Hello,

We run a forest-fire and coast watch service and need a fixed-wing reconnaissance aircraft without a pilot, together with the catapult that launches it. Our present aircraft need a runway, and there is none where we work. We would take 150 sets a year.

The aircraft must weigh less than 25 kg at take-off, to stay in its licence class. It carries a camera, or other payloads of up to 5 kg, supplied with 24 V. The camera has to look all round and straight down. With the camera it should stay up for at least 12 hours, cruising at 110 km/h.

It must leave and come back on rough open ground, and the camera must not take the landing. The catapult, set up, has to stand within 3.5 m from front to back and weigh no more than 50 kg. Any power it needs comes from our vehicle's 12 V battery. The crew must be able to release the aircraft from beyond its wing tips.

Two people should put the aircraft together without tools. Taken apart, no piece of it may be longer than 1.7 m, or it won't go into our vans. We work from -25 to 45 °C, and in rain.

We understand that you have machining, sheet-metal and welding shops, woodworking and foam cutting, plastics forming and moulding, and powder and resin printing. Your suppliers do castings, forgings, extrusions, springs, rubber, electronics and standard carbon sections. You don't laminate composite skins yourselves, and we don't ask you to start.

Please tell us what you propose, and say plainly where it falls short.

Regards,
Head of flight operations

## Design

**What 25 kg and 12 hours leave**

I set the take-off mass at 23 kg. At 110 km/h, with a lift-to-drag ratio of 12, drag is 226 / 12 = 19 N. That is 575 W of thrust power, or about 0.9 kW at the shaft. Batteries for 12 hours would weigh over 50 kg, so it burns petrol. At 0.4 kg an hour, 9 litres (6.7 kg) last about 16 hours. A 40 cm³ four-stroke of 2.6 kW leaves power to climb and to turn a 300 W starter-generator on the 24 V bus.

With 0.9 m² of wing and a lift coefficient of 1.25, the aircraft stalls at about 65 km/h. The catapult must beat that.

**Landing on its back**

Wheels need a runway. A belly landing puts the camera on the ground. I choose a parachute, with the aircraft hanging inverted and coming down on an airbag that bursts from its top. The camera in the belly then points at the sky.

This decides the layout. The parachute leaves through the tail cone, so nothing may stand straight behind it. A pusher propeller would sit in the canopy's way, and a tail on the fuselage would close the exit. So the propeller pulls, and two booms, 820 mm apart, carry the tail. The fins hang down from the stabiliser and point up at touchdown. There are no rudders. Two elevators have a servo each.

One servo turns a bar out of two tongues of the cone, and a spring throws the cone off with the pilot chute. A second servo frees the airbag's hatch. Both run from the battery by a fuse of their own, so a fault on the main bus doesn't disable them.

**A wing in two halves**

Each wing is 1,305 mm long. A 25 x 21 mm carbon tube joins them through the fuselage. At 4 g each wing lifts 451 N, about 0.46 m outside the fuselage's rib: 207 N m on 770 mm³ is 270 MPa, against some 600 for a carbon tube with mostly lengthwise fibres. Plywood spars with carbon caps carry on outward.

The skins are vacuum-formed, which suits 150 sets with simple tools. The skins of wings and stabiliser are of 0.9 mm polycarbonate, tough at -25 °C. Such thin sheet buckles between ribs, so in the wings foam webs at a pitch of 34 mm part it into strips 31 mm wide: 3.6 x 2,400 x (0.9/31)² = 7.3 MPa before they buckle. Held by the carbon caps, a skin 25 K warmer already bears 2,400 x 0.000065 x 25 = 3.9 MPa; the flight load on top must still be worked out. Petrol crazes polycarbonate, so the fuselage is of PET and the cowl of polypropylene, and tank vent and filler drain end 30 mm below the skin.

Ribs are laser-cut. Small doubly curved pieces such as tips, fairings and fins are sintered nylon, which needs no mould.

Each control surface has a 0.7 N m servo. An aileron of 0.042 m² and 66 mm mean chord needs about 570 x 0.042 x 0.066 x 0.2 = 0.32 N m at full throw.

**Lowering the camera**

The turret is 140 mm across and 189 mm high. Fixed low enough to see, it would hang some 15 mm from the catapult's carriage, too close for a payload that swings back on rubber mounts at launch. So a lift lowers it by 120 mm, which brings the tilt axis 63 mm below the belly. Pan is endless and tilt runs from -90 to +45 degrees.

The payload's 5 kg weigh 49 N, and hanging 85 mm ahead of the guides they add some 28 N of friction in the 45 mm bushes. The gear motor gives 0.12 N m, or 0.164 at the screw after 22:30 gears. On a 2 mm lead at 25% efficiency that lifts 2π x 0.164 x 0.25 / 0.002 = 129 N. So shallow a thread locks itself, and the lift needs no brake.

**Getting 23 kg to 72 km/h in two metres**

The 3.5 m limit leaves 1.92 m of free run. Aircraft, carriage and moving rubber weigh 30.6 kg, and need 6.1 kJ at 20 m/s. An air cylinder at 10 bar would sweep some 7.5 litres and need a reservoir several times that, plus a compressor: too much within 50 kg. Braided elastic cord stops at about twice its length, and its pull fades early.

Bare latex stretches further. Twelve strands of 18 mm, drawn to four times their length, pull 12 x 420 N = 5.0 kN at the latch and still 2.8 kN at the end of the run. The mean of 3.9 kN over 1.92 m gives 7.5 kJ. After some 1.4 kJ of losses that leaves 72 km/h.

A 12 V winch draws them. On its second layer of rope, 5.04 kN at 29.2 mm is 147 N m, against 160. Spool friction or strong rubber can use up that 8%: the pull must be measured, and the winch geared lower if needed. Two nylon ropes then stop the carriage in 0.27 m: at 50 kN/m that is 13.5 kN, against 22 kN for each rope.

The rail is an aluminium I-section in two lengths. At 150 sets it is worth its own extrusion die. Its top flange is the track and stays bare over the carriage's run, so what the rail carries there bolts to its web or its lower flange. Splayed legs carry the front. The rear post leans forward against the recoil and is staked down. The post plates are of 7075, because the arrest bends them hard at the knee.

The latch lies 1 mm past centre, so the cords' pull keeps it shut. A pin locks it, and a 5 m lanyard opens it.

**Wiring, assembly and service**

The electronics sit on a drawer with one connector at its front, so it slides out with no loom to undo. Wing roots, booms and stabiliser ends have plugs that mate as the pieces slide together. The petrol hose, the starter's phases and each loom pass the firewall in grommets of their own.

Frames, lift, tank, stub ribs and turret go into the lower shell before the upper one is bonded on. Drawer, engine and cowl follow. The turret hangs on four captive rubber mounts, whose screws are reached through the airbag's tray. In the field, six thumb screws lock wings, booms and tail.

**Check against the brief**

- Under 25 kg: 22.9 kg with camera and full tank, by calculation; with under a tenth in hand, it must be weighed. Formed skins are heavy: the dry aircraft comes to 16.2 kg against a budget of 12.9.
- 5 kg of payload at 24 V: lifted and supplied, but with only 4.6 litres of fuel. The launch is missed for 5 kg that hang as deep as the turret: 16.8 g load each rubber mount with some 600 N, over its 400. Such a payload needs stronger mounts. The lift's guide rods would bend with about 325 N x 120 mm / 50 mm³ = 780 MPa if they were 8 mm thick, so they are hardened and of 10 mm, at 325 N x 120 mm / 98 mm³ = 400 MPa. Rods and mounts both need a launch test, as the sudden release can nearly double these loads; the rods' maker must first confirm a yield over 800 MPa.
- View all round and down: met for the turret's travel. The propeller's lower arc and the fins cross the level view. A clear one needs 35 mm more lift travel; whether it is wanted must be asked.
- 12 hours with the camera: about 16 by estimate, to be tested.
- 110 km/h: power suffices; to be tested.
- Rough ground, camera spared: to be tested. A blade stopped upright has some 100 mm to the ground on a full airbag, and less as the bag gives, so the starter-generator must park the blades level, which isn't provided yet.
- Catapult within 3.5 m: met, about 3.1 m.
- Catapult under 50 kg: about 44 kg with rubber and stakes, and 47 with the lead to the vehicle, to be weighed.
- 12 V supply: met, about 85 A. The winch box comes with a lead to the vehicle of 5 m and 25 mm², which loses 85 A x 0.007 Ω = 0.6 V.
- Release from beyond the wing tips: met, 5 m of lanyard against 1.5 m of half span.
- No tools, two people: met for the aircraft, with six thumb screws and at most 23 kg to lift.
- Pieces under 1.7 m: met for the aircraft; the longest, the fuselage with spinner, is 1,464 mm. The catapult's rail parts into lengths of up to 1.49 m, but only with tools.
- -25 to 45 °C: to be tested. Cold rubber must be kept warm until it is drawn. The catapult's kit needs an insulated bag for it, which isn't in the model yet, with a mat of 60 W on the vehicle's 12 V and a thermostat set to 25 °C; at -25 °C the bag loses about 0.3 m² x 2 W/m²K x 50 K = 30 W. The rubber's cooling on the rail must still be timed.
- Rain: drains, laps and seals are provided; to be tested.

**Weak spots**

The exit speed is only 1.1 times the stall speed, and rubber 10% weak gives 68 km/h. At 45 °C thinner air raises the stall itself to 68 km/h; keeping the 1.1 then takes 1.3 kg less fuel. Each lot must be pull-tested, and the speed proved with a 23 kg dummy. The launch peaks at 5,040 / 30.6 = 165 m/s², or 16.8 g, which every payload must bear. The recoil of 4.9 kN would take two post stakes to about their limit of 2.4 kN each in firm soil. If they tore out, the catapult would kick back among the crew, so each of the post's two feet takes two stakes, 80 mm apart. Each stake then bears 4.9 / 4 = 1.2 kN, half its limit, or somewhat more of it, as one stands in the other's soil. The arrest then tugs the post forward for an instant with 13.5 - 2.8 = 10.7 kN, over the four stakes' 4 x 2.4 = 9.6 kN. Each foot needs a third stake, which isn't in the model yet, and shots with the dummy must show that the stakes stay firm; in soft ground they must be pull-tested first.

**Mounts for 5 kg**

The model that follows still has the mounts of 400 N. What has to be worked out is a mount that bears 600 N, and nearly double at the release, and yet keeps the engine's shake from the payload. Until then, 5 kg that hang as deep as the turret must not be launched. Launches in the cold wait until the rubber's cooling is timed.

design.py (build123d, millimetres) builds the pieces and their assembly, and ends with product, the parts list, where each made piece names the folder of its shop programs. Its other words: bodies: what moves as one, the first standing still; joins: how the copies of a body hold; joints: a tree, each at 0 in the pose drawn; stops: copies that meet at the end of a range; loops: pins that close a linkage; couples: gears, screws, belts and cables; springs: their two ends; cables: drawn only; order: each copy with the way it comes from, and how far; show: about six seconds of the product at work; yearly: how many are made in a year; spec: the ratings, loads, sizes and flows of such a product; drives: what moves each axis; tools: tool points with their payload; unit: two parts of one bought reducer or screw. Part 1 of 7:

FILE: design.py
"""Aircraft and catapult are drawn in one frame: x to the right, y forward along the rail, z up from the wing's
chord plane, the origin at the wing's leading edge on the centre line. AIR sets that frame on the ground."""
import functools
import math

from build123d import *


CUT, KEEP = Mode.SUBTRACT, Mode.INTERSECT
SIDES, SIDE_NAMES = (-1, 1), {-1: "left", 1: "right"}
BOND, SEAM = 0.1, 0.15  # glue lines: on a face, and between the edges of two formed halves
PRESS = 0.01  # of a bearing in its seat
CLEAR = {2: 2.4, 2.2: 2.5, 2.9: 3.2, 3: 3.4, 4: 4.5, 5: 5.5, 6: 6.6, 8: 9, 10: 10.5}  # screw: its clearance hole
PILOT = {2.2: 1.75, 2.9: 2.3}  # thread-forming screw: its hole
COARSE = {2: 0.4, 3: 0.5, 4: 0.7, 5: 0.8, 6: 1, 8: 1.25, 10: 1.5}  # metric thread: its pitch

# ---- Stance
PITCH, HEIGHT = 14.5, 820  # slope of the rail; leading edge above the ground
AIR = Pos(0, 0, HEIGHT) * Rot(PITCH, 0, 0)
GROUND = AIR.inverse()

# ---- Skins. The fuselage and its tail cone are of PET and the cowl of PP, which bear petrol and oil; wings and tail are of PC, which stays tough at -25 C.
SKIN, HULL_WALL, COWL_WALL, TAIL_WALL, PRINT_WALL = 0.9, 1.2, 1.0, 0.7, 1.0
BLUNT = 1.1  # half the thickness of a trailing edge
UNDER = SKIN + BOND  # depth of what is bonded under a skin

# ---- Fuselage: y, half width, top, bottom, height of the widest line, fullness above and below
HULL = [(-870, 3, 33, 27, 30, 2, 2), (-785, 33, 51, 2, 24, 1.9, 2.1), (-685, 61, 71, -27, 12, 1.9, 2.2), (-580, 86, 92, -53, 0, 1.9, 2.3),
        (-468, 106, 110, -73, 0, 1.9, 2.4), (-380, 117, 120, -87, 0, 1.9, 2.5), (-250, 128, 127, -106, 0, 1.9, 2.6), (-120, 134, 127, -122, 0, 1.9, 2.7),
        (0, 136, 124, -128, 0, 1.9, 2.7), (105, 134, 120, -126, 0, 2, 2.7), (190, 124, 116, -114, 0, 2.1, 2.5), (245, 112, 111, -82, 10, 2.1, 2.3),
        (300, 98, 106, -36, 22, 2.1, 2.2), (360, 81, 99, -21, 32, 2.1, 2.1), (420, 62, 91, -12, 38, 2, 2), (470, 44, 84, -4, 40, 2, 2)]
CONE_TIP, CONE_SEAM, COWL_SEAM, NOSE = HULL[0][0], -580, 190, HULL[-1][0]
HULL_LEAN = 0.03  # draft of the sides
THRUST_Z = 40
# Frames: y of the rear face, thickness
FIREWALL, BAY_FRAME, TANK_FRAME, REAR_FRAME = (184, 6), (-8, 5), (-300, 5), (-496, 5)
HATCH_X, HATCH_REAR, HATCH_FRONT, HATCH_R, HATCH_HINGE_Z, HATCH_SWING = 55, -62, 178, 18, 126.6, 180
HATCH_LATCH_Z, CHUTE_LATCH_Z, KEEPER_R, CONE_LATCH_R, CONE_TAB_R, LATCH_SWING = 76, 22, 28, 60, 54, 70
PACK_FRONT, PACK_REAR, PILOT_REAR = REAR_FRAME[0] - 25, -735, -812  # 2.5 litres of parachute and 0.2 of pilot chute, packed by hand
PACK_LEGS, RELEASE = [(-28, 46), (28, -22), (42, 16), (-42, 30)], (REAR_FRAME[0] - 16.5, -22, 5)  # x, z; y, z and diameter of the hole by which the cone is freed by hand
AIRBAG, TROUGH, AIRBAG_SCREWS = (31, 155), (85, 27, 145), [(x, 39) for x in (-45, -15, 15, 45)]  # rear and front of its litre of room; inner side, floor and front beside the turret
SHELF_Z, SHELF_WALL, SHELF_FLANGE, BATTEN_T, BLOWER_PORT = 73.6, 1.6, 2.5, 2, (97, 60)
AIR_VENTS, VENT_D = {"inlet": (-40, -440, 1), "outlet": (34, -458, -1)}, 24  # x, y, and the way that the mouth faces
DRAINS, SEAM_STRIPS = [(0, -30), (0, -276), (-15, -485), (0, -502), (13, -555)], {"front": (22, 144), "middle": (-490, -445), "rear": (-566, -497)}
MASTER_SWITCH_Y, WHIP_HOLE = -428, (-24, -46, 6)
FILLER_Y, TOP_PLATE_Y, RADOME_Y, RADOME_Z, BEACON_Y, WHIP_Y = -260, -146, -335, -125, -477, -543
WHIP_THREAD, PANEL_THREAD, SWITCH_THREAD = (8, 0.75), (10, 0.75), (16, 1)  # of the aerials, the safety plug and the master switch; each has its nut inside the skin
BRIDLE_STUD, RISER_X = (162, -10), 56  # y, angle; where the risers enter the tail cone
BRIDLE_EYE = (-223, -24, 7)  # in each stub rib: y, z, diameter
COWL_RING, NOSE_RING = (COWL_SEAM + BOND, 204), (454, 468)
COWL_TAB = (238, 10, 25)  # y, and the angles of its screws under and over the side seam
COWL_SCREWS = {"top": [(197, 36), (197, 144), (461, 40), (461, 140), (COWL_TAB[0], COWL_TAB[2]), (COWL_TAB[0], 180 - COWL_TAB[2])], "cheek": [(197, -10), (197, -42), (461, -18), COWL_TAB[:2]]}  # y, angle
COWL_VENT = [(-78, 284, 8), (-68, 266, 8), (-28, 291, 8), (-38, 311, 8)]
COWL_MOUTH = [(290, -130), (290, 8, 14), (450, 8, 8), (450, -130)]  # y, z
# Tank of 9 litres
TANK = [(62, -88, 25), (118, -35, 40), (118, 20, 40), (95, 70, 40), (45, 106, 25)]
TANK_REAR, TANK_FRONT, TANK_WALL, TANK_TOP = -291, -12, 2, TANK[-1][1]
TANK_OUTLET, TANK_VENT, VENT_OUTLET = (-46, -62), (20, -225), (136, -235)  # x, z on the front; x, y on the top and under the stubs
BUNG_THREAD, BOSS_D, BOSS_FLANGE = (16, 1.5), 20, 2
# Electronics drawer
TRAY_Z, TRAY_HALF, TRAY_WIDE, DOOR_Y = 8, 44, 58, REAR_FRAME[0] - 3
RADIO_AT, AUTOPILOT_AT, RECEIVER_AT = (-25, -440), (34, -440), (29, -448)
DOOR_SCREWS = [(s * (TRAY_WIDE + 7), z) for s in SIDES for z in (-6, 28)]
BOARD_SIZE, BOARD_HOLES, BOARD_Y, BOARD_LIFT = (80, 76), [(x, y) for x in (-36, 36) for y in (-34, 34)], -356, 6
BOARD_PLUGS = {"battery": (6, -31), "generator": (-8, -31), "safety plug": (-22, -31), "autopilot": (22, -32), "left wing": (-34, -18), "right wing": (34, -18),
               "hatch latch": (-34, -3), "pump": (-34, 10), "radio": (-34, 22), "engine": (34, -1), "turret": (34, 18), "beacon": (-25, 32), "parachute latch": (-12, 32),
               "blower": (2, 32), "lift": (20, 32)}
MATING_Y, PLUG_SCREWS, SOCKET_SCREWS = -307, [(x, -311) for x in (-38.5, 38.5)], [(x, 25) for x in (-44, 44)]  # every loom to the airframe parts here
# Holes in the frames: x, z, diameter. In the firewall the starter's phases, the fuel hose and each loom have a grommet of their own
PHASE_HOLE, FIREWALL_HOLES = (-85, 60, 16), {"fuel": (-90, -46, 9), "engine": (90, -46, 9), "generator": (-76, -22, 9), "latch": (-24, 58, 9)}
# The battery lies beside the turret, ahead of the wing, to balance the tail: its size, and its x and z on the bay frame
BATTERY, BATTERY_AT, CRADLE_WALL, CRADLE_EAR = (33, 60, 140), (99.5, -28), 1.6, (10, 3)
CRADLE_HOLES = [(x, s * (BATTERY[1] / 2 + CRADLE_WALL + CRADLE_EAR[0] / 2)) for x in (-10, 10) for s in SIDES]
CRADLE_SCREWS = [(BATTERY_AT[0] + x, BATTERY_AT[1] + z) for x, z in CRADLE_HOLES]
BAY_HOLES = [(-130, 3, 24), (130, 3, 24), (*TANK_OUTLET, 25)]

# ---- Wing
ROOT_X, BOOM_X, TIP_X, HALF_SPAN = 180, 410, 1310, 1485
CHORD, TIP_CHORD, TIP_SWEEP = 380, 218, 48
WING_RISE = {1: 0.092, -1: 0.040}  # greatest height above and below the chord, as a share of it
# Root fillet: x, growth of the chord forward and aft, growth of the height
STUB = [(70, 16, 70, 2.9), (105, 11, 44, 2.1), (125, 6, 17, 1.55), (145, 2, 3, 1.19), (165, 0, 0, 1.03), (ROOT_X, 0, 0, 1), (ROOT_X + 20, 0, 0, 1)]
# Drooped tip: x, leading edge, trailing edge, droop, thickness against the wing's section
TIP = [(TIP_X, -48, -266, 0, 1), (1350, -55, -259, -3, 1), (1390, -72, -253, -14, 1), (1425, -98, -247, -33, 1.1), (1455, -136, -241, -58, 1.25),
       (1475, -180, -237, -80, 1.4), (HALF_SPAN, -222, -234, -93, 1.6)]
# Boom fairing: y, half width, half width of its flared foot, top
FAIRING = [(-CHORD, 17, 48, 46), (-335, 16, 34, 44.5), (-290, 14, 23, 42.5), (-240, 12, 15, 39.5), (-206, 9, 10.5, 36.8), (-192, 2.5, 3.5, 34.5)]
KEEL = (12, -348, -274)  # half width, rear, front
SPAR_Y, SPAR_T, SPAR_CAP, RIB_T, ROOT_RIB_T = -110, 4, (900, 10, 3), 3, 4
BAY_RIB_X, MIDDLE_RIB_AT, NOSE_RIB_X = 290, 535, {"Inner": (290, 395), "Second": (535,), "Third": (700,), "Fourth": (870,), "Outer": (1040,)}
FOAM_T, FOAM_PITCH, FOAM_Y, FOAM_LAP, FOAM_HOLE = 3, 34, -148, (3.5, 6), 22  # the first web; width and depth of its slot in a rib; the ribs' holes between them
FOAM_START, FOAM_ENDS, NOSE_FOAM = 455, (1215, 1270, 1060), {"Front": (-42, 698), "Rear": (-76, 1255)}  # the looms pass both ends of the first; y, outer end
TAIL_FOAM, TAIL_NOTCH = {"Front": -1168, "Rear": -1208}, 6.5  # top of their notch over a servo's bay
SADDLE_WALL, SADDLE_Z = 1.5, (-11, 31)
JOINER, JOINER_D, SLEEVE_D = (-132, 10), 25, 27  # y, z
WING_PINS, WING_PLUG, PIN_D, PIN_LOCK = [(-42, 4), (-268, 5.5)], (-200, 8), 10, 14
PLUG_D = 12
AILERON = [(650, 80), (1280, 52)]  # x of each end, hinge line ahead of the trailing edge
HORN_X, PITOT_X, WING_WHIP = 846, -1272, (1252, -155)
PITOT_LENGTH, PITOT_COVER_AT = 105, 8  # ahead of the leading edge
MODEM_X = 1170  # on the spar, beside each wing's aerial
HOOKS = [(-105, -68), (-195, -42)]  # launch hooks: y, z of the cradle's pins

# ---- Servo bays, from the hinge line at the horn: x along it, y forward
SERVO_AXIS, SERVO_ARM, HORN_HOLE = (62, -2), 20, (-5, -20)
SERVO_LUGS, SERVO_BODY = (-12.5, 30), (-9, 26.5, 7.5, 32)  # holes; ends, half thickness and height of the case
COVER = (-46, 14, 41, 101)
COVER_SCREWS = [(x, y) for x in (-41.5, 9.5) for y in (45.5, 96.5)]
HINGE_D, HINGE_PLAY, HORN_PLATE = 3, 0.2, (68, 19, 0.5)
HINGE_LUG, END_GAP, THRUST_GAP = (18, 7), {"aileron": 1.2, "elevator": 0.5}, 0.2  # a lug's reach and height; room for the skins to grow in the sun

# ---- Booms and tail
BOOM_Z, BOOM_RISE, BOOM_LENGTH = 21, 1.8, 775
BOOM_FRONT, BOOM_REAR = (15, 23), (10, 15)  # half width and half height
BOOM_WALL, BOOM_START, SPIGOT_D, SPIGOT_Y = 0.8, -1, 16, (-855, -735)  # a short round tube pins the boom's end into the shoulder
FERRULE_D, FERRULE, BOOM_LOCK = 20, (-60, 70), (46, -26)
TAIL_LE, TAIL_CHORD, TAIL_Z, TAIL_X, TAIL_RISE = -1068, 260, 117, 300, 0.052
TAIL_SPAR_Y, TAIL_PINS, TAIL_PLUG, ELEVATOR_CHORD = -1127, (-1112, -1218), -1186, 68
SHOULDER_R, FIN_TOP = 60, 15
# Shoulder: run along the bend from the stabiliser's end, leading edge, trailing edge
SHOULDER = [(0, -1068, -1328), (50, -1071, -1328), (100, -1083, -1329), (144, -1112, -1335), (186, -1153, -1352)]
# Fin: z, leading edge, trailing edge
FIN = [(-197, -1398, -1443), (-190, -1368, -1441), (-172, -1338, -1433), (-140, -1305, -1419), (-60, -1227, -1385), (FIN_TOP, -1153, -1352)]
FIN_TONGUE = (5, -1280, -1190, 14)  # half thickness, rear, front, height

# ---- Engine and propeller; heights from the thrust line
SPINNER = [(44, 0), (42, 22), (35, 52), (23, 86), (11, 110), (4.8, 119)]  # radius, length
SPINNER_Y, PROP_Y, PROP_R, PROP_PITCH, PROP_ANGLE = 473, 487, 241, 330, 28  # 19 x 13 inch
BLADE = [(12, 20, 11), (40, 25, 8), (70, 35, 5.5), (115, 40, 4.2), (160, 36, 3.2), (200, 28, 2.4), (230, 17, 1.6), (PROP_R, 6, 1)]  # radius, chord, thickness
CYLINDER_Y, THROTTLE_Y, ENGINE_BOLTS, BEAM_X, BEAM_T = 412, 318, (399, 429), 37, 10
ISOLATORS, ISOLATOR_H, MOUNT_T, BEAM_BOLTS = [(x, z) for x in (-58, 58) for z in (-38, 32)], 15, 3, (-24, 12)
MOUNT_Y = COWL_SEAM + ISOLATOR_H
SILENCER = (-42, 322)
BAFFLE_R, BAFFLE_T, BAFFLE_H, BAFFLE_ARC, BAFFLE_Z, BAFFLE_SCREWS = 33, 0.8, 52, 110, -88, (10, 42)

# ---- Payload lift
TURRET_Y, TURRET_TOP, LIFT_TRAVEL, LIFT_Y, ROD_X, ROD_D = 97, 54, 120, 12, 62, 10
DAMPER_H, CARRIER_T, BUSH_LENGTH, BRACKET_T, BRACKET_HALF, BRACKET_BOLT_X = 8, 4, 45, 10, 72, 44
CARRIER_Z = TURRET_TOP + DAMPER_H
DAMPER_D, DAMPER_NECK, DAMPER_SLEEVE = 20, 12, (8, DAMPER_H + CARRIER_T + 4)
LIFT_TOP = CARRIER_Z + 14
LIFT_FOOT = LIFT_TOP - BUSH_LENGTH - LIFT_TRAVEL
PINION_TEETH, WHEEL_TEETH, GEAR_WIDTH, BACKLASH, LEAD = 22, 30, 6, 0.08, 2  # module 1
MOTOR_X = (PINION_TEETH + WHEEL_TEETH) / 2

# ---- Camera turret, 140 x 189; heights from its top
TURRET_R, BALL_R, TILT_Z, BALL_HALF, ARM_X, ARM_T = 70, 66, -123, 46, 49, 6
DECK = (-55, -43)
TRACK_R, TRACK_Z, TRACK_GAP = 18.5, -10, 0.3  # the pan encoder's head stands over the face of its ring
DAMPER_R, PAN_BOLT_R, SKIRT_SCREW_R, DECK_SCREW_R = 55, 36, 64, 20
ARM_SCREWS, ARM_COVER_SCREWS, TILT_BOLTS = [(-30, 62), (30, 62)], [(-27, 44), (27, 44)], [(-18.5, 0), (18.5, 0)]  # y, z from the tilt axis
BALL_SEAM, BALL_FACE, BALL_SCREWS = 30, 52, [(x, z) for x in (-28, 28) for z in (-42, 42)]
WINDOWS = {"Day window": (-11, 0, 46), "Thermal window": (25, -16, 18), "Rangefinder window": (24, 13, 16)}  # x, z, diameter
SENSOR_Z, SENSOR_SCREWS, FINDER_SCREWS = -30, [(-11, -22), (-11, 16), (25, -4), (25, 16)], [(-24, 4), (21, 22)]
CAMERA_X, CAMERA_H, CAMERA_LENGTH = (-36, 14), 60, 90  # the standard 30x block

# ---- Catapult
# Two cords, each of six strands of bare latex rubber, pull 5 kN at the catch and still 2.8 kN after 1.9 m, and give 7.5 kJ: 23 kg leave at 72 km/h, over the stall speed of 65.
# Then two arresting ropes come taut, 50 kN a metre together, and stop the carriage in 0.27 m with 14 kN, short of the buffers. It is never shot without an aircraft.
RAIL_TOP, RAIL_W, RAIL_H, TRACK_T, FLANGE_T, WEB_T = -300, 100, 84, 5.5, 4, 3  # the top flange is the track
RAIL_BOTTOM, RAIL_MID = RAIL_TOP - RAIL_H, RAIL_TOP - RAIL_H / 2
RAIL_REAR, RAIL_JOINT, RAIL_FRONT, RAIL_RAKE = -386, 1080, 2442, 20  # at half height; the rake of the tip and of the slots' ends
RAIL_SLOT, RAIL_SLOT_PITCH, FRONT_SLOT_Y, REAR_SLOT_Y = (150, 32, 6.5), 260, 2262, 920
SPLICE, SPLICE_Y, SPLICE_BOLTS, SPLICE_BOLT_X, WEB_BOLT_X = (380, 58, 6, 8), 1030, (-165, -55, 95, 165), 40, 16  # length, depth, flange and stem of its tee
FISHPLATE, FISH_Z, FISH_HOLE = (128, 22, 5), RAIL_TOP - 21, 8.2  # on both faces of the web, under the track
FISH_BOLTS = [(RAIL_JOINT + y, FISH_Z) for y in (-50, -20, 20, 50)]
SPLICE_DOWELS, DOWEL_D, DOWEL_PLAY, LEAD_IN = [(-25, 910), (25, 1065), (-25, 1095), (25, 1205)], 8, 0.05, (1.5, 20)  # two in each rail; the front track's corners
GRIP, GRIP_Y, GRIP_RAKE = (54, 42, 3), (1795, 1945), 45  # inside, depth, wall
SPOOL, SPOOL_HALF, DRUM, SPOOL_FLANGE, AXLE_D = (2152, -465), 83.5, (65, 3), (110, 5), 25  # half the width; diameter and wall or thickness
HEAD_PLATE, HEAD_PLATE_T, HEAD_TONGUE, SPOOL_ARM_T = (85, 2205, 2305), 12, (32, 2424), 6  # half width, rear, front; half width, front
BUFFER, BUFFER_X = (16, 20), 57  # diameter, length; under the rail, behind the head plate
GUIDE_ROLLER, GUIDE_R, GUIDE_FLANGE = (1037, -432), 12, (58, 5)  # the slim barrel leaves the cords room under the splice
STRAND_D, STRAND_FREE, STRAND_STRETCH, STRAND_PULL = 18, 1170, 4, 420  # a strand's diameter and length when slack; at the catch, times that length and newtons
ABREAST, LAYERS, CORD_GROOVE, PEG_R = 3, 2, 26, 10  # how a cord's strands lie; the groove in its peg, which takes their loops side by side
LINE_D, LOOP_LENGTH, STAGGER = 3.5, 40, 25  # HMPE line of 14 kN: the winch's ropes, and each strand's loop and tail
LEG_Y, HIP, LEG_SPLAY, UPPER_LEG, LOWER_LEG_TOP, LEG_KNOB, LEG_EYE, LEG_STOPS = 2400, (48, -450), 36.6, 880, 540, 573, 720, (420, 790)  # from the hip
UPPER_LEG_BOX, LOWER_LEG_BOX, LEG_WEB_T, FOOT_R = (45, 30, 2), (40, 25, 2), 3, 20
LEG_STEP, LEG_STEPS, PLUNGER_D, PLUNGER_STROKE, PLUNGER_THREAD, BOSS, STOP_D = 50, 5, 8, 8, (16, 1.5), (24, 12), 10  # the holes for packing and for uneven ground
HINGE_WALL, HINGE_ENDS, HINGE_RAKE, HINGE_BOLTS, LEG_PIN = 5, (-32, 82), 28, [(-11, 60), (11, 60)], (6, -23)
POST_Y, POST_LEAN, POST_BOX, POST_ENDS, POST_BOLTS = -353, 16, (100, 50, 2.5), (12, 350), (32, 237, 332)  # along the post, from the ground
POST_PLATE_T, POST_PLATE_REAR, WINCH_Z, WINCH_REACH, GEARBOX_R, WINCH_BOX = 5, 43, 335, 72, 62, (158, 340)
TAIL_BOLTS = [(-280, RAIL_MID + 22), (-345, RAIL_MID + 22), (-280, RAIL_MID - 22), (-378, RAIL_MID - 22)]
SPACER_T, SPACER_FRONT, SPACER_INSET, SPACER_CHAMFER, SPACER_PLAY = (RAIL_W - WEB_T) / 2, -264, 3, 4, 0.1  # a block in each channel of the rail, between the post plates
FLANGE_BOLT_X, FLANGE_BOLT_Y = (WEB_T + SPACER_T) / 2, (-328, -300)  # through both flanges and those blocks
CATCH_PIVOT, CATCH_SWING, CATCH_DRAW, CATCH_ROLLER_D, BAR_D, CATCH_PLAY = (-296, -220), 25, 0.5, 32, 16, 2
TOP_BAR, BOLLARD_D, CATCH_DRUM_D = (69, 70), 58, 44  # distance and angle from the catch's pivot
SAFETY_HOLE, SPRING_HOLE, SPRING_SPAN = (44, 14), (34, -8), 66  # from the catch's pivot
STAKE, STAKE_HEAD = (18, 420), (28, 4, 24, 34)  # its collar and head: diameter and heights; each bears 2.4 kN sideways in firm soil
CARRIAGE, CARRIAGE_X, CARRIAGE_T, CRADLE_X, CRADLE_T = (-263, 150), 53.5, 6, 161, 8
CROSS_TIES, CATCH_BAR, ROLLER_Y, ROLLER_D, CORD_PEG = [(30, -265), (-217, -265)], (-190, CATCH_PIVOT[1]), (-245, 132), 26, (-212, -340)
CROSS_BAR_D, BAR_WASHER = 25, (34, 5)  # one bar runs through both plates and both arms; tubes round it keep them apart
ROLLER_Z = (RAIL_TOP + ROLLER_D / 2, RAIL_TOP - TRACK_T - 0.5 - ROLLER_D / 2)
TOE = (-70, -396)  # front and foot of the carriage plates' toes, which meet the buffers
LAUNCH_RUN = HEAD_PLATE[1] - BUFFER[1] - TOE[0]


# ======================================================================== Features

def block(x0, x1, y0, y1, z0, z1, r=0, mode=Mode.ADD, along=Axis.Z):
    """A box between two corners; r rounds its edges along one axis."""
    box = Solid.make_box(abs(x1 - x0), abs(y1 - y0), abs(z1 - z0), Plane((min(x0, x1), min(y0, y1), min(z0, z1))))
    add(box.fillet(r, box.edges().filter_by(along)) if r else box, mode=mode)


def rod(a, b, d, mode=Mode.ADD):
    """A cylinder from point a to point b."""
    way = Vector(b) - Vector(a)
    add(Solid.make_cylinder(d / 2, way.length, Plane(Vector(a), z_dir=way)), mode=mode)


def bore(a, b, d):
    rod(a, b, d, CUT)


def outline(corners):
    """A face through corners (u, v) or (u, v, radius); one corner alone is a circle (u, v, diameter)."""
    if len(corners) == 1:
        return Face(Wire.make_circle(corners[0][2] / 2, Plane((*corners[0][:2], 0))))
    face = Face(Wire.make_polygon([(c[0], c[1], 0) for c in corners]))
    for c in corners:
        if len(c) > 2 and c[2]:
            face = face.fillet_2d(c[2], [face.vertices().sort_by_distance((c[0], c[1], 0))[0]])
    return face


def rounded(u0, u1, v0, v1, r):
    return [(u0, v0, r), (u1, v0, r), (u1, v1, r), (u0, v1, r)]


def prism(corners, start, end, plane=Plane.XY, mode=Mode.ADD):
    """An outline on a plane, extruded between two levels."""
    add(Solid.extrude(plane.offset(start) * outline(corners), plane.z_dir * (end - start)), mode=mode)


def plate(edge, thick, holes=(), windows=(), both=False):
    """A flat piece from z = 0 (or about it): an outline or a face, less round holes (x, y, diameter) and windows."""
    with BuildSketch(mode=Mode.PRIVATE) as sketch:
        add(edge if isinstance(edge, Face) else outline(edge))
        for x, y, d in holes:
            with Locations((x, y)):
                Circle(d / 2, mode=CUT)
        for window in windows:
            add(outline(window), mode=CUT)
    extrude(sketch.sketch, thick / (1 + both), dir=(0, 0, 1), both=both)


def mirrored(corners):
    """A whole outline from its right half."""
    return [*corners, *[(-c[0], *c[1:]) for c in corners[::-1]]]


def turned(profile, at=Location(), mode=Mode.ADD):
    """A profile (radius, z) revolved about z."""
    add(Solid.revolve(Plane.XZ * outline(profile), 360, Axis.Z).moved(at), mode=mode)


def facing(point, way, x=None):
    """A place whose z points that way."""
    return Plane(Vector(point), x_dir=x, z_dir=Vector(way)).location


def spot(place, x=0, y=0, z=0):
    return (place * Pos(x, y, z)).position


def circle(r, count, start=0):
    return [(r * math.cos(a), r * math.sin(a)) for a in (math.radians(start + 360 * k / count) for k in range(count))]


def steps(a, b, count):
    return [a + (b - a) * k / count for k in range(count + 1)]


def solve(f, lo, hi):
    """Where f changes its sign between lo and hi."""
    rising = f(hi) > f(lo)
    for _ in range(40):
        mid = (lo + hi) / 2
        lo, hi = (lo, mid) if (f(mid) > 0) == rising else (mid, hi)
    return (lo + hi) / 2


def between(rows, at):
    """The row at that first value, on curves through the given rows that never overshoot them."""
    k = min(max(sum(r[0] <= at for r in rows) - 1, 0), len(rows) - 2)
    rate = lambda i, c: (rows[i + 1][c] - rows[i][c]) / (rows[i + 1][0] - rows[i][0])

    def slope(i, c):
        p, q = rate(max(i - 1, 0), c), rate(min(i, len(rows) - 2), c)
        return 2 * p * q / (p + q) if p * q > 0 else 0

    h = rows[k + 1][0] - rows[k][0]
    t = (at - rows[k][0]) / h
    if not 0 <= t <= 1:
        return [rows[k + (t > 1)][c] + rate(k, c) * h * (t - (t > 1)) for c in range(1, len(rows[0]))]
    return [(1 + 2 * t) * (1 - t) ** 2 * rows[k][c] + t * (1 - t) ** 2 * h * slope(k, c) + t * t * (3 - 2 * t) * rows[k + 1][c] + t * t * (t - 1) * h * slope(k + 1, c)
            for c in range(1, len(rows[0]))]


def curve(points):
    return Edge.make_spline([Vector(p) for p in points], parameters=list(range(len(points))))


def loop(*runs):
    """A closed wire: a spline through each run of points, and a straight line across each gap."""
    edges = []
    for run, after in zip(runs, runs[1:] + runs[:1]):
        if len(run) > 1:
            edges.append(curve(run))
        if (Vector(run[-1]) - Vector(after[0])).length > 1e-6:
            edges.append(Edge.make_line(run[-1], after[0]))
    return Wire(edges)


def skirted(points, z):
    """A closed wire over a run of points, with both ends dropped to a level."""
    return loop(points, *[[Vector(p.X, p.Y, z)] for p in (points[-1], points[0])])


# ======================================================================== Fuselage lines

hull_row = functools.cache(lambda y: between(HULL, y))


def hull_skin(y, angle):
    half, top, bottom, mid, above, below = hull_row(y)
    c, s = math.cos(math.radians(angle)), math.sin(math.radians(angle))
    n, high = (above, top - mid) if s >= 0 else (below, mid - bottom)
    r = (abs(c) ** n + abs(s) ** n) ** (-1 / n)
    return half * r * c * (1 - HULL_LEAN * abs(r * s)), mid + high * r * s


def hull_normal(y, angle):
    (x0, z0), (x1, z1), (x2, z2), (x3, z3) = hull_skin(y, angle - 0.2), hull_skin(y, angle + 0.2), hull_skin(y - 0.5, angle), hull_skin(y + 0.5, angle)
    return Vector(x3 - x2, 1, z3 - z2).cross(Vector(x1 - x0, 0, z1 - z0)).normalized()


def hull_point(y, angle, depth=0):
    """The point of station y at an angle from the right side (90 is the top), at a depth under the skin."""
    (x, z), n = hull_skin(y, angle), hull_normal(y, angle)
    run = depth / (1 - n.Y ** 2)
    return Vector(x - run * n.X, y, z - run * n.Z if angle % 180 else z)


def hull_arc(y, a, b, depth, count=16):
    """Points round station y; an end given as "seam" lies on the cowl's seam at the right side, "far seam" at the left."""
    if isinstance(a, str) or isinstance(b, str):
        seam = solve(lambda v: hull_point(y, v, depth).Z - THRUST_Z, -30, 60)
        a, b = ({"seam": seam, "far seam": 180 - seam}.get(v, v) for v in (a, b))
    return [hull_point(y, v, depth) for v in steps(a, b, count)]


def on_hull(y, angle, depth=0):
    """A place on the skin whose z points outward."""
    n = hull_normal(y, angle)
    return facing(hull_point(y, angle) - n * depth, n)


def stations(y0, y1):
    return steps(y0, y1, max(round(abs(y1 - y0) / (20 if y1 > 300 else 30)), 2))


@functools.cache
def hull(y0, y1, a, b, depth):
    """The solid under the fuselage's skin between two stations and two angles, closed by a flat face."""
    return Solid.make_loft([loop(hull_arc(y, a, b, depth)) for y in stations(y0, y1)])


def hull_layer(y0, y1, a, b, outer, inner):
    """The layer between two depths under the skin."""
    return Solid.make_loft([loop(hull_arc(y, a, b, outer), hull_arc(y, a, b, inner)[::-1]) for y in stations(y0, y1)])


# ======================================================================== Aerofoils

def thickness(u):
    """The NACA four-digit thickness at a share u of the chord; 1 at its greatest."""
    return 10 * (0.2969 * math.sqrt(u) - 0.126 * u - 0.3516 * u ** 2 + 0.2843 * u ** 3 - 0.1036 * u ** 4)


def foil_point(le, chord, rise, v, depth=0):
    """(y, height) on one face of a section at a depth under it; v runs from 0 at the nose to 1 at the blunt trailing edge."""
    face = lambda w: (le - chord * w * w, chord * rise * thickness(w * w) + BLUNT * w * w)
    (y, z), (y0, z0), (y1, z1) = face(v), face(max(v - 1e-4, 0)), face(v + 1e-4)
    run = math.hypot(y1 - y0, z1 - z0)
    return y - depth * (z1 - z0) / run, (z + depth * (y1 - y0) / run if v else 0)


FOIL_STEPS = [0.5 * s * (1 + s) for s in steps(0, 1, 16)]


def foil(le, chord, rise, depth=0):
    return [foil_point(le, chord, rise, v, depth) for v in FOIL_STEPS]


def foil_height(le, chord, rise, y, depth=0):
    return foil_point(le, chord, rise, solve(lambda v: foil_point(le, chord, rise, v, depth)[0] - y, 0, 1), depth)[1]


def wing_plan(x):
    """Leading edge and chord."""
    t = max(abs(x) - BOOM_X, 0) / (TIP_X - BOOM_X)
    return -TIP_SWEEP * t, CHORD + (TIP_CHORD - CHORD) * t


def wing_z(x, y, face, depth=0):
    """Height of the wing's upper (1) or lower (-1) face."""
    return face * foil_height(*wing_plan(x), WING_RISE[face], y, depth)


def tail_z(x, y, face, depth=0):
    """The same for the stabiliser."""
    return TAIL_Z + face * foil_height(TAIL_LE, TAIL_CHORD, TAIL_RISE, y, depth)


def skin_section(x, le, chord, rise, face, part="skin"):
    """Across one skin: the sheet itself, or all that lies "under" its outside."""
    outer = [(x, y, face * z) for y, z in foil(le, chord, rise)]
    inner = [(x, y, face * z) for y, z in foil(le, chord, rise, SKIN)]
    inner[-1] = (x, le - chord + 0.5, 0)
    heel = [(x, le - chord, 0)]
    return loop(outer, heel, inner[::-1]) if part == "skin" else loop(outer, heel)


def wing_loft(face, part="skin", past=0):
    return Solid.make_loft([skin_section(x, *wing_plan(x), WING_RISE[face], face, part) for x in (ROOT_X + 0.3 - past, BOOM_X, TIP_X - BOND + past)], ruled=True)


def tail_loft(face, part="skin", past=0):
    """A stabiliser skin, about its own chord plane."""
    return Solid.make_loft([skin_section(s * (TAIL_X - BOND + past), TAIL_LE, TAIL_CHORD, TAIL_RISE, face, part) for s in SIDES], ruled=True)


def stub_point(face, x, v):
    ahead, aft, growth = between(STUB, x)
    y, z = foil_point(ahead, CHORD + ahead + aft, WING_RISE[face] * growth * CHORD / (CHORD + ahead + aft), v)
    return Vector(x, y, face * (z + (HULL_WALL - BLUNT) * v ** 6))


def under_stub(x, y):
    """A place on a glue line under a stub, whose z points outward."""
    z = lambda u, w: stub_point(-1, abs(u), solve(lambda v: stub_point(-1, abs(u), v).Y - w, 0, 1)).Z
    return facing((x, y, z(x, y) - SEAM), (z(x + 1, y) - z(x - 1, y), z(x, y + 1) - z(x, y - 1), -2))


@functools.cache
def stub(face, depth, skirt):
    """Half of the right wing stub with its fillet, run on past the root; its skirt reaches past the chord plane."""
    point = functools.partial(stub_point, face)

    def under(x, v):
        n = (point(x + 0.2, v) - point(x - 0.2, v)).cross(point(x, v + 1e-3) - point(x, max(v - 1e-3, 0))).normalized() * -face
        return point(x, v) - Vector(0, n.Y, n.Z if v else 0) * (depth / (1 - n.X ** 2))

    wires = []
    for x in steps(STUB[0][0], STUB[-1][0], 13):
        edge, sweep = point(x, 1).Y, point(x + 0.5, 1).Y - point(x - 0.5, 1).Y
        points = [under(x, v) for v in FOIL_STEPS[:-1]] + [Vector(x, edge + HULL_WALL * math.hypot(1, sweep), face * (HULL_WALL - depth))]
        bevel = [] if depth else [Vector(x, edge - 0.1, face * HULL_WALL / 4)]  # the sheet turns down round the trailing edge
        wires.append(loop(points, *[[p] for p in bevel], *[[Vector(x, p.Y, -face * skirt)] for p in ((points + bevel)[-1], points[0])]))
    return Solid.make_loft(wires)


def foil_wire(plane, le, chord, rises):
    """A whole section on a plane whose x is the aircraft's y."""
    upper, lower = ([plane.from_local_coords((y, face * z, 0)) for y, z in foil(le, chord, rise)] for face, rise in zip((1, -1), rises))
    return loop(upper[::-1], lower)


def slim_wire(plane, le, chord, rises, wall):
    """The room inside a printed section; nose and trailing edge stay solid."""
    first = math.sqrt(3.5 * wall / chord)
    last = solve(lambda v: sum(foil_point(le, chord, rise, v, wall)[1] for rise in rises) - 1.6, 0.6, 1)
    upper, lower = ([plane.from_local_coords((y, face * z, 0)) for v in [first + (last - first) * s for s in FOIL_STEPS] for y, z in [foil_point(le, chord, rise, v, wall)]] for face, rise in zip((1, -1), rises))
    return loop(upper[::-1], lower)


def tip_plane(x):
    return Plane((x, 0, between(TIP, x)[2]), x_dir=(0, 1, 0), z_dir=(1, 0, 0))


def tip_section(x):
    le, te, _, full = between(TIP, x)
    return tip_plane(x), le, le - te, [WING_RISE[f] * full for f in (1, -1)]


SHOULDER_FLAT = BOOM_X - SHOULDER_R - TAIL_X
SHOULDER_RUN = SHOULDER_FLAT + SHOULDER_R * math.pi / 2 + TAIL_Z - SHOULDER_R - FIN_TOP


def shoulder_section(run):
    turn = min(max(run - SHOULDER_FLAT, 0) / SHOULDER_R, math.pi / 2)
    x = TAIL_X + min(run, SHOULDER_FLAT) + SHOULDER_R * math.sin(turn)
    z = TAIL_Z - SHOULDER_R * (1 - math.cos(turn)) - max(run - SHOULDER_FLAT - SHOULDER_R * math.pi / 2, 0)
    le, te = between(SHOULDER, run)
    return Plane((x, 0, z), x_dir=(0, 1, 0), z_dir=(math.cos(turn), 0, -math.sin(turn))), le, le - te, [TAIL_RISE * (1 + 0.12 * turn)] * 2


def fin_section(z):
    le, te = between(FIN, z)
    return Plane((0, 0, z), x_dir=(0, 1, 0), z_dir=(0, 0, -1)), le, le - te, [shoulder_section(SHOULDER_RUN)[3][0] * (0.8 + 0.2 * (z - FIN[0][0]) / (FIN_TOP - FIN[0][0]))] * 2


def fairing_section(y, wall=0):
    """Its outside, or the room at a wall's depth, which is open below."""
    half, foot, top = between(FAIRING, y)
    ground = lambda x: wing_z(BOOM_X + x, max(y, wing_plan(BOOM_X + x)[0] - wing_plan(BOOM_X + x)[1]), 1) + BOND
    base, flare = ground(0) + 0.9, foot - half
    high = top - base
    right = [(foot, 0), (half + 0.5 * flare, 0.05), (half + 0.12 * flare, 0.2), (half, 0.45), (0.92 * half, 0.72), (0.58 * half, 0.93)]
    if wall:
        right, high = [(x - wall, h) for x, h in [(half, 0), *right[3:]]], high - wall
    crown = [(x, y, base + high * h) for x, h in right + [(0, 1)] + [(-x, h) for x, h in right[::-1]]]
    if wall:
        return skirted([Vector(p) for p in crown], ground(0) - 2)
    return loop(crown, [(-foot, y, ground(0))], [(foot, y, ground(0))])


def boom_arc(y, depth):
    """The right half of a boom's oval; y runs aft from 0."""
    w, h = (a + (b - a) * -y / BOOM_LENGTH - depth for a, b in zip(BOOM_FRONT, BOOM_REAR))
    turns = [(math.cos(math.radians(a)), math.sin(math.radians(a))) for a in steps(-90, 90, 12)]
    return [(w * c * r, y, h * s * r) for c, s in turns for r in [(abs(c) ** 2.3 + abs(s) ** 2.3) ** (-1 / 2.3)]]


def blade_section(r):
    chord, thick = between(BLADE, r)
    twist = min(math.atan2(PROP_PITCH, 2 * math.pi * r), math.radians(8 + 0.6 * r))
    plane = Plane((r, 0, 0), x_dir=(0, math.sin(twist), -math.cos(twist)), z_dir=(1, 0, 0))
    face = lambda share: [plane.from_local_coords((chord * (0.42 - v * v), share * thick * (thickness(v * v) + 0.12 * v * v), 0)) for v in steps(0, 1, 8)]
    return loop(face(0.7)[::-1], face(-0.3))


def flat(place, corners):
    """Corners given on a place, seen from above."""
    return [(p.X, p.Y, *c[2:]) for c in corners for p in [spot(place, c[0], c[1], 0)]]


def patch(x0, x1, y0, y1, low, high):
    """The solid between two gently curved faces, each a function of x and y."""
    runs = lambda x: [[(x, y, f(x, y)) for y in steps(y0, y1, 6)[::way]] for f, way in ((low, 1), (high, -1))]
    return Solid.make_loft([loop(*runs(x)) for x in steps(x0, x1, 2)])


class Flap:
    """An aileron or elevator. Its hinge runs from station a to station b (x, y) of the surface height(x, y, face, depth)."""

    def __init__(self, height, trailing, a, b, horn_x, wall):
        self.height, self.wall = height, wall
        ends = [Vector(x, y, (height(x, y, 1) + height(x, y, -1)) / 2) for x, y in (a, b)]
        self.radii = [(height(x, y, 1) - height(x, y, -1)) / 2 for x, y in (a, b)]
        self.axis, self.length = (ends[1] - ends[0]).normalized(), (ends[1] - ends[0]).length
        self.hinge = Plane(ends[0], x_dir=self.axis, z_dir=self.axis.cross(Vector(-self.axis.Y, self.axis.X, 0))).location
        self.chords = [solve(lambda c: spot(self.hinge, x, -c, 0).Y - trailing(spot(self.hinge, x, -c, 0).X), 10, 150) for x in (0, self.length)]
        edge = spot(self.hinge, 0, -self.chords[0], 0)
        self.droop = math.degrees(math.asin((edge.Z - height(edge.X, edge.Y, 1, BLUNT)) / self.chords[0]))
        self.own = self.hinge * Rot(self.droop, 0, 0)
        self.horn = (horn_x - a[0]) / self.axis.X
        self.bay = self.hinge * Pos(self.horn, 0, 0)

    def size(self, x):
        """Nose radius and chord at x along the hinge."""
        return [a + (b - a) * x / self.length for a, b in (self.radii, self.chords)]

    def skin_z(self, depth):
        """The lower face over the servo bay."""
        return lambda x, y: self.height((p := spot(self.bay, x, y, 0)).X, p.Y, -1, depth) - p.Z

    def cover_screws(self):
        z = self.skin_z(0)
        return [facing((x, y, z(x, y)), (z(x + 1, y) - z(x - 1, y), z(x, y + 1) - z(x, y - 1), -2)) for x, y in COVER_SCREWS]

    def notch(self, reach=None):
        """What the fixed skins leave free for it; their lips overlap its nose."""
        end = reach or self.length
        return flat(self.hinge, [(0, -110), (0, 0.55 * self.radii[0], 2), (end, 0.55 * self.radii[1], 2), (end, -110)])

    def opening(self):
        return flat(self.bay, rounded(COVER[0] - 0.3, COVER[1] + 0.3, COVER[2] - 0.3, COVER[3] + 0.3, 6.3))

    def nose(self, x, depth):
        """Three points of the nose's arc (y, z), and the trailing edge."""
        r, chord = self.size(x)
        turn = math.pi / 2 + math.asin((r - self.wall) / chord)
        return [((r - depth) * math.cos(a), (r - depth) * math.sin(a)) for a in (0, turn / 2, turn)], (-chord, self.wall - depth)

    def loft(self, face, part="skin", past=0):
        wires = []
        for x in (1 - past, self.length - 1 + past):
            (outer, edge), (inner, _) = self.nose(x, 0), self.nose(x, self.wall)
            at = lambda p: Vector(x, p[0], face * p[1])
            heel, edges = (edge[0] + 0.4, 0), [Edge.make_three_point_arc(*map(at, outer))]
            runs = [[outer[0], (edge[0], 0), edge, outer[2]]]
            if part == "skin":
                edges.append(Edge.make_three_point_arc(*map(at, inner)))
                runs = [[inner[2], heel, (edge[0], 0), edge, outer[2]], [outer[0], inner[0]]]
            wires.append(Wire(edges + [Edge.make_line(at(p), at(q)) for run in runs for p, q in zip(run, run[1:])]))
        return Solid.make_loft(wires, ruled=True)

    def horn_slot(self):
        return rounded(self.horn - 1.7, self.horn + 1.7, -16, 0.5, 1.6)


wing_te = lambda x: wing_plan(x)[0] - wing_plan(x)[1]
AILERONS = {s: Flap(wing_z, wing_te, *[(s * x, wing_te(x) + ahead) for x, ahead in AILERON[::s]], s * HORN_X, SKIN) for s in SIDES}
ELEVATOR_Y, ELEVATOR_X = TAIL_LE - TAIL_CHORD + ELEVATOR_CHORD, (RIB_T / 2, TAIL_X - ROOT_RIB_T)
ELEVATORS = {s: Flap(tail_z, lambda x: TAIL_LE - TAIL_CHORD, *[(s * x, ELEVATOR_Y) for x in ELEVATOR_X[::s]], s * sum(ELEVATOR_X) / 2, TAIL_WALL) for s in SIDES}
FLAPS = {"left aileron": AILERONS[-1], "right aileron": AILERONS[1], "left elevator": ELEVATORS[-1], "right elevator": ELEVATORS[1]}

BOOMS = {s: Pos(s * BOOM_X, -CHORD, BOOM_Z) * Rot(-BOOM_RISE, 0, 0) for s in SIDES}


# ======================================================================== Fuselage

ACROSS = Plane.XZ  # x across, y up, z aft
ALONG = Plane.YZ  # x forward, y up, z to the right
frame_place = lambda frame: Pos(0, sum(frame), 0) * ACROSS.location
servo_window = lambda z: rounded(SERVO_BODY[0] - 0.4, SERVO_BODY[1] + 0.4, z - 7.9, z + 7.9, 0.3)
HATCH_OPENING = mirrored([(21, HATCH_REAR - 9, 3), (21, HATCH_REAR, 3), (HATCH_X, HATCH_REAR, HATCH_R), (HATCH_X, HATCH_FRONT, HATCH_R)])
SAFETY_PLUG = facing((-169, -22, wing_z(ROOT_X, -22, 1) + 0.4), (0, wing_z(ROOT_X, -23, 1) - wing_z(ROOT_X, -21, 1), 2))
STUD_PLACES = {s: on_hull(BRIDLE_STUD[0], 90 + s * (BRIDLE_STUD[1] - 90)) for s in SIDES}
LOCK_X = ROOT_X + BOND - PIN_LOCK
WELL_R, DRAIN_PIPE_D = 21, 5
DRAIN_PIPES = [under_stub(s * VENT_OUTLET[0], VENT_OUTLET[1]) for s in SIDES]
RELEASE_AT = facing(hull_point(RELEASE[0], solve(lambda a: hull_point(RELEASE[0], a).Z - RELEASE[1], -60, 0)), (1, 0, 0))
UPPER_SHELL_CUTS = [HATCH_OPENING, [(0, FILLER_Y, 2 * WELL_R + 4.4)]]
LOWER_SHELL_CUTS = [[(0, TURRET_Y, 2 * TURRET_R + 10)], [(0, RADOME_Y, 12)], [(0, BEACON_Y, 10.2)], [(0, WHIP_Y, 8.2)], [(0, MASTER_SWITCH_Y, 16.2)],
                    *[[(*p, 6)] for p in DRAINS], *[[(x, y, VENT_D)] for x, y, _ in AIR_VENTS.values()],
                    *[rounded(s * RISER_X - 4, s * RISER_X + 4, CONE_SEAM - 8, CONE_SEAM + 9, 3.5) for s in SIDES],
                    *[[(s * LOCK_X, WING_PINS[0][0], 12)] for s in SIDES],
                    *[[(s * 190, BRIDLE_EYE[0] - 14), (s * 175.7, BRIDLE_EYE[0] - 14, 2), (s * 175.7, -78, 2), (s * 190, -78)] for s in SIDES]]


def cut_through(openings, plane=Plane.XY):
    for corners in openings:
        prism(corners, -200, 200, plane, CUT)


def drill(place, d, depth, ahead=1):
    """A hole into a place, against its z."""
    bore(spot(place, z=ahead), spot(place, z=-depth), d)


def seam(way, at=(0, 0, 0)):
    """A formed half ends short of its parting plane, by its share of the glue line."""
    prism(rounded(-2000, 2000, -2000, 2000, 0), -10, SEAM / 2, Plane(at, z_dir=way), CUT)


def shell_body(face, depth):
    """Half of the fuselage with both stubs, at a depth under its skin, on a skirt; the inside runs on past the ends."""
    a, wing, past = 90 - 90 * face, stub(face, depth, 1 + depth * 2), 17 if depth else 0
    body = Solid.make_loft([skirted(hull_arc(y, a, a + 180, depth), -face * (2 + depth * 2)) for y in stations(CONE_SEAM - past, COWL_SEAM + past)])
    return body.fuse(wing, wing.mirror(Plane.YZ))


def shell(face):
    add(shell_body(face, 0).cut(shell_body(face, HULL_WALL)))
    block(-ROOT_X, ROOT_X, -600, 200, -200, 200, mode=KEEP)
    seam((0, 0, face))


def make_upper_shell():
    with BuildPart() as part:
        shell(1)
        cut_through(UPPER_SHELL_CUTS)
        drill(SAFETY_PLUG, 10.2, 4, 3)
    return part.part


def make_lower_shell():
    with BuildPart() as part:
        shell(-1)
        cut_through(LOWER_SHELL_CUTS)
        for place in STUD_PLACES.values():
            drill(place, 6.5, 4)
        for place in DRAIN_PIPES:
            drill(place, DRAIN_PIPE_D + 0.5, 4)
        drill(RELEASE_AT, RELEASE[2], 5, 3)
    return part.part


def frame_face(frame):
    """The inside of the shells where it is narrowest over the frame's thickness."""
    point = lambda a: min((hull_point(y, a, HULL_WALL + BOND) for y in (frame[0], sum(frame))), key=lambda p: math.hypot(p.X, p.Z))
    return Face(loop(*[[(p.X, p.Z, 0) for p in map(point, steps(a, a + 180, 16))] for a in (0, 180)]))


# Units screwed to the frames: x, z of the middle, and the distance between their two screws
IGNITION, ENGINE_CONTROLLER, BLOWER, GENERATOR_CONTROLLER, FUEL_PUMP = (-36, -48, 40), (36, -48, 40), (92, 16, 24), (-88, 20, 24), (-103, -22, 50)
LIMIT_SWITCHES = [(-26, CARRIER_Z + CARRIER_T + 1.5 - drop) for drop in (0, LIFT_TRAVEL)]
unit_screws = lambda unit: [(unit[0] + s * unit[2] / 2, unit[1]) for s in SIDES]
PUMP_SCREWS = [(FUEL_PUMP[0], FUEL_PUMP[1] + s * FUEL_PUMP[2] / 2) for s in SIDES]
BRACKET_BOLTS = [(s * BRACKET_BOLT_X, z) for z in (LIFT_TOP + BRACKET_T / 2, LIFT_FOOT - BRACKET_T / 2) for s in SIDES]


def make_firewall():
    with BuildPart() as part:
        plate(frame_face(FIREWALL), FIREWALL[1],
              holes=[*[(x, THRUST_Z + z, CLEAR[5]) for x, z in ISOLATORS], *[(*p, CLEAR[3]) for u in (IGNITION, ENGINE_CONTROLLER, BLOWER, GENERATOR_CONTROLLER) for p in unit_screws(u)],
                     *[(x, HATCH_LATCH_Z, CLEAR[2]) for x in SERVO_LUGS], PHASE_HOLE, *FIREWALL_HOLES.values(), (0, HATCH_LATCH_Z + KEEPER_R, 6)],
              windows=[servo_window(HATCH_LATCH_Z)])
    return part.part


def make_bay_frame():
    with BuildPart() as part:
        plate(frame_face(BAY_FRAME), BAY_FRAME[1],
              holes=[*[(*p, 5.5) for p in BRACKET_BOLTS], *[(*p, 4.2) for p in PUMP_SCREWS + CRADLE_SCREWS], *[(*p, 8.2) for p in LIMIT_SWITCHES], *BAY_HOLES],
              windows=[mirrored([(22, 86.5, 2), (26, 89, 2), (66, 89, 6), (66, 150)]), rounded(-12, 70, -70, 50, 15), rounded(-72, -22, -40, 45, 15)])
    return part.part


def make_tank_frame():
    """A closed wall between fuel and electronics; it carries the drawer's socket."""
    with BuildPart() as part:
        plate(frame_face(TANK_FRAME), TANK_FRAME[1], holes=[(*p, CLEAR[3]) for p in SOCKET_SCREWS], windows=[rounded(-20.2, 20.2, TRAY_Z - 0.3, TRAY_Z + 3.3, 0)])
    return part.part


CONE_PEGS, CONE_PEG_D = [(0, CHUTE_LATCH_Z + s * CONE_LATCH_R) for s in SIDES], 7


def make_rear_frame():
    """With the bay door it parts the electronics from the parachute's room, which drains on its own."""
    with BuildPart() as part:
        plate(frame_face(REAR_FRAME), REAR_FRAME[1], holes=[*[(*p, 4.2) for p in DOOR_SCREWS], *[(*p, CONE_PEG_D + 1) for p in CONE_PEGS], WHIP_HOLE],
              windows=[rounded(-TRAY_WIDE - 1, TRAY_WIDE + 1, -27, 50, 6)])
    return part.part


def make_tank_pad():
    with BuildPart() as part:
        plate(rounded(-12, 12, -9, 9, 3), 5)
    return part.part


def make_tank_collar():
    """On the sleeve, each side of the tank."""
    with BuildPart() as part:
        plate([(0, 0, 48)], 3, holes=[(0, 0, SLEEVE_D + 0.2)])
    return part.part


STUD_GRIP = 12


def make_stud_block(side):
    """Hardpoint behind a bridle stud."""
    (y, angle), place = BRIDLE_STUD, STUD_PLACES[1]
    with BuildPart() as part:
        add(hull_layer(y - 14, FIREWALL[0] - BOND, angle - 7, angle + 7, HULL_WALL + BOND, 13))
        drill(place, 6.3, 15)
        bore(spot(place, z=-STUD_GRIP), spot(place, z=-16), 13)
        if side < 0:
            mirror(about=Plane.YZ, mode=Mode.REPLACE)
    return part.part


def make_left_stud_block():
    return make_stud_block(-1)


def make_right_stud_block():
    return make_stud_block(1)


def make_seam_strip(which, side):
    """Bonded across the seam inside: it locates the upper shell on the lower, and makes their joint a lap."""
    with BuildPart() as part:
        add(hull_layer(*SEAM_STRIPS[which], -5, 5, HULL_WALL + BOND, HULL_WALL + BOND + 2.8))
        if side < 0:
            mirror(about=Plane.YZ, mode=Mode.REPLACE)
    return part.part


def make_left_front_seam_strip():
    return make_seam_strip("front", -1)


def make_right_front_seam_strip():
    return make_seam_strip("front", 1)


def make_left_middle_seam_strip():
    return make_seam_strip("middle", -1)


def make_right_middle_seam_strip():
    return make_seam_strip("middle", 1)


def make_left_rear_seam_strip():
    return make_seam_strip("rear", -1)


def make_right_rear_seam_strip():
    return make_seam_strip("rear", 1)


def make_air_scoop(which):
    """A hood over a hole in the belly. At 110 km/h the pair passes about 3 litres of air a second through the electronics bay, which 25 W warm by 7 K."""
    x, y, way = AIR_VENTS[which]
    skin = lambda v: hull_point(v, solve(lambda a: hull_point(v, a).X - x, 200, 340)).Z

    def hood(wall):
        mouth, knee, tail = y + way * (18 + wall), y - way * 8, y - way * (24 - wall)
        return [(mouth, skin(mouth) + 12), (mouth, skin(mouth) - 13.5 + wall), (knee, skin(knee) - 12.5 + wall, 20), (tail, skin(tail) - 6.5 + wall), (tail, skin(tail) + 12)]

    with BuildPart() as part:
        prism(hood(0), x - 16.5, x + 16.5, ALONG)
        prism(hood(3), x - 13.5, x + 13.5, ALONG, CUT)
        add(hull(y - 40, y + 40, 180, 360, -BOND), mode=CUT)
    return part.part


def make_air_inlet():
    return make_air_scoop("inlet")


def make_air_outlet():
    return make_air_scoop("outlet")


# ---- Tank

def tank_body(depth):
    face = Face(outline(mirrored(TANK)).outer_wire().offset_2d(-depth)) if depth else outline(mirrored(TANK))
    body = Solid.extrude(ACROSS.offset(-TANK_FRONT + depth) * face, (0, TANK_REAR - TANK_FRONT + 2 * depth, 0))
    body = body.fillet(14 - depth, [e for f in body.faces().filter_by(ACROSS) for e in f.edges()])
    r = SLEEVE_D / 2 + 0.5 + depth
    tunnel = mirrored([(130, 0), (130, r + 14), (TANK[1][0] - 8, r, 14 - depth)])
    return body.cut(Solid.revolve(outline(tunnel), 360, Axis.X).moved(Pos(0, *JOINER)))


def make_tank():
    """It hangs on the joiner's sleeve, at the balance point."""
    with BuildPart() as part:
        add(tank_body(0))
        add(tank_body(TANK_WALL), mode=CUT)
        drill(Pos(0, FILLER_Y, TANK_TOP), 25, 5)
        drill(Pos(*TANK_VENT, TANK_TOP), 8, 5)
        drill(facing((TANK_OUTLET[0], TANK_FRONT, TANK_OUTLET[1]), (0, 1, 0)), BOSS_D, 5)
    return part.part


NECK_H, CAP_THREAD, CAP_H, SEAL_BORE, SEAL_CORD = 16, (24, 1.5), 8, 27, 2
NECK_BORE = CAP_THREAD[0] / 2 - 0.54 * CAP_THREAD[1]
NECK_THREAD, CAP_SCREWED, CAP_GROOVE = (1, 10), (-14.5, -8), (-4.2, -1.4)  # from, to
GROOVE_R = SEAL_BORE / 2 - 0.8 * SEAL_CORD
FILLER_NECK = [(NECK_BORE, -2), (12.4, -2), (12.4, 0), (18, 0), (18, NECK_H), (SEAL_BORE / 2 + 0.6, NECK_H), (SEAL_BORE / 2, NECK_H - 1), (SEAL_BORE / 2, NECK_THREAD[1]),
               (12, NECK_THREAD[1]), (12, NECK_THREAD[0]), (NECK_BORE, NECK_THREAD[0])]
CAP_LAND = SEAL_BORE / 2 - 0.1
FILLER_CAP = [(0, CAP_SCREWED[0]), (11, CAP_SCREWED[0]), (12, CAP_SCREWED[0] + 1), (12, CAP_SCREWED[1]), (10.8, CAP_SCREWED[1]), (10.8, -5.6), (CAP_LAND, -5.6), (CAP_LAND, CAP_GROOVE[0]),
              (GROOVE_R, CAP_GROOVE[0]), (GROOVE_R, CAP_GROOVE[1]), (CAP_LAND, CAP_GROOVE[1]), (CAP_LAND, 0), (20, 0), (20, CAP_H - 1), (19, CAP_H), (0, CAP_H)]
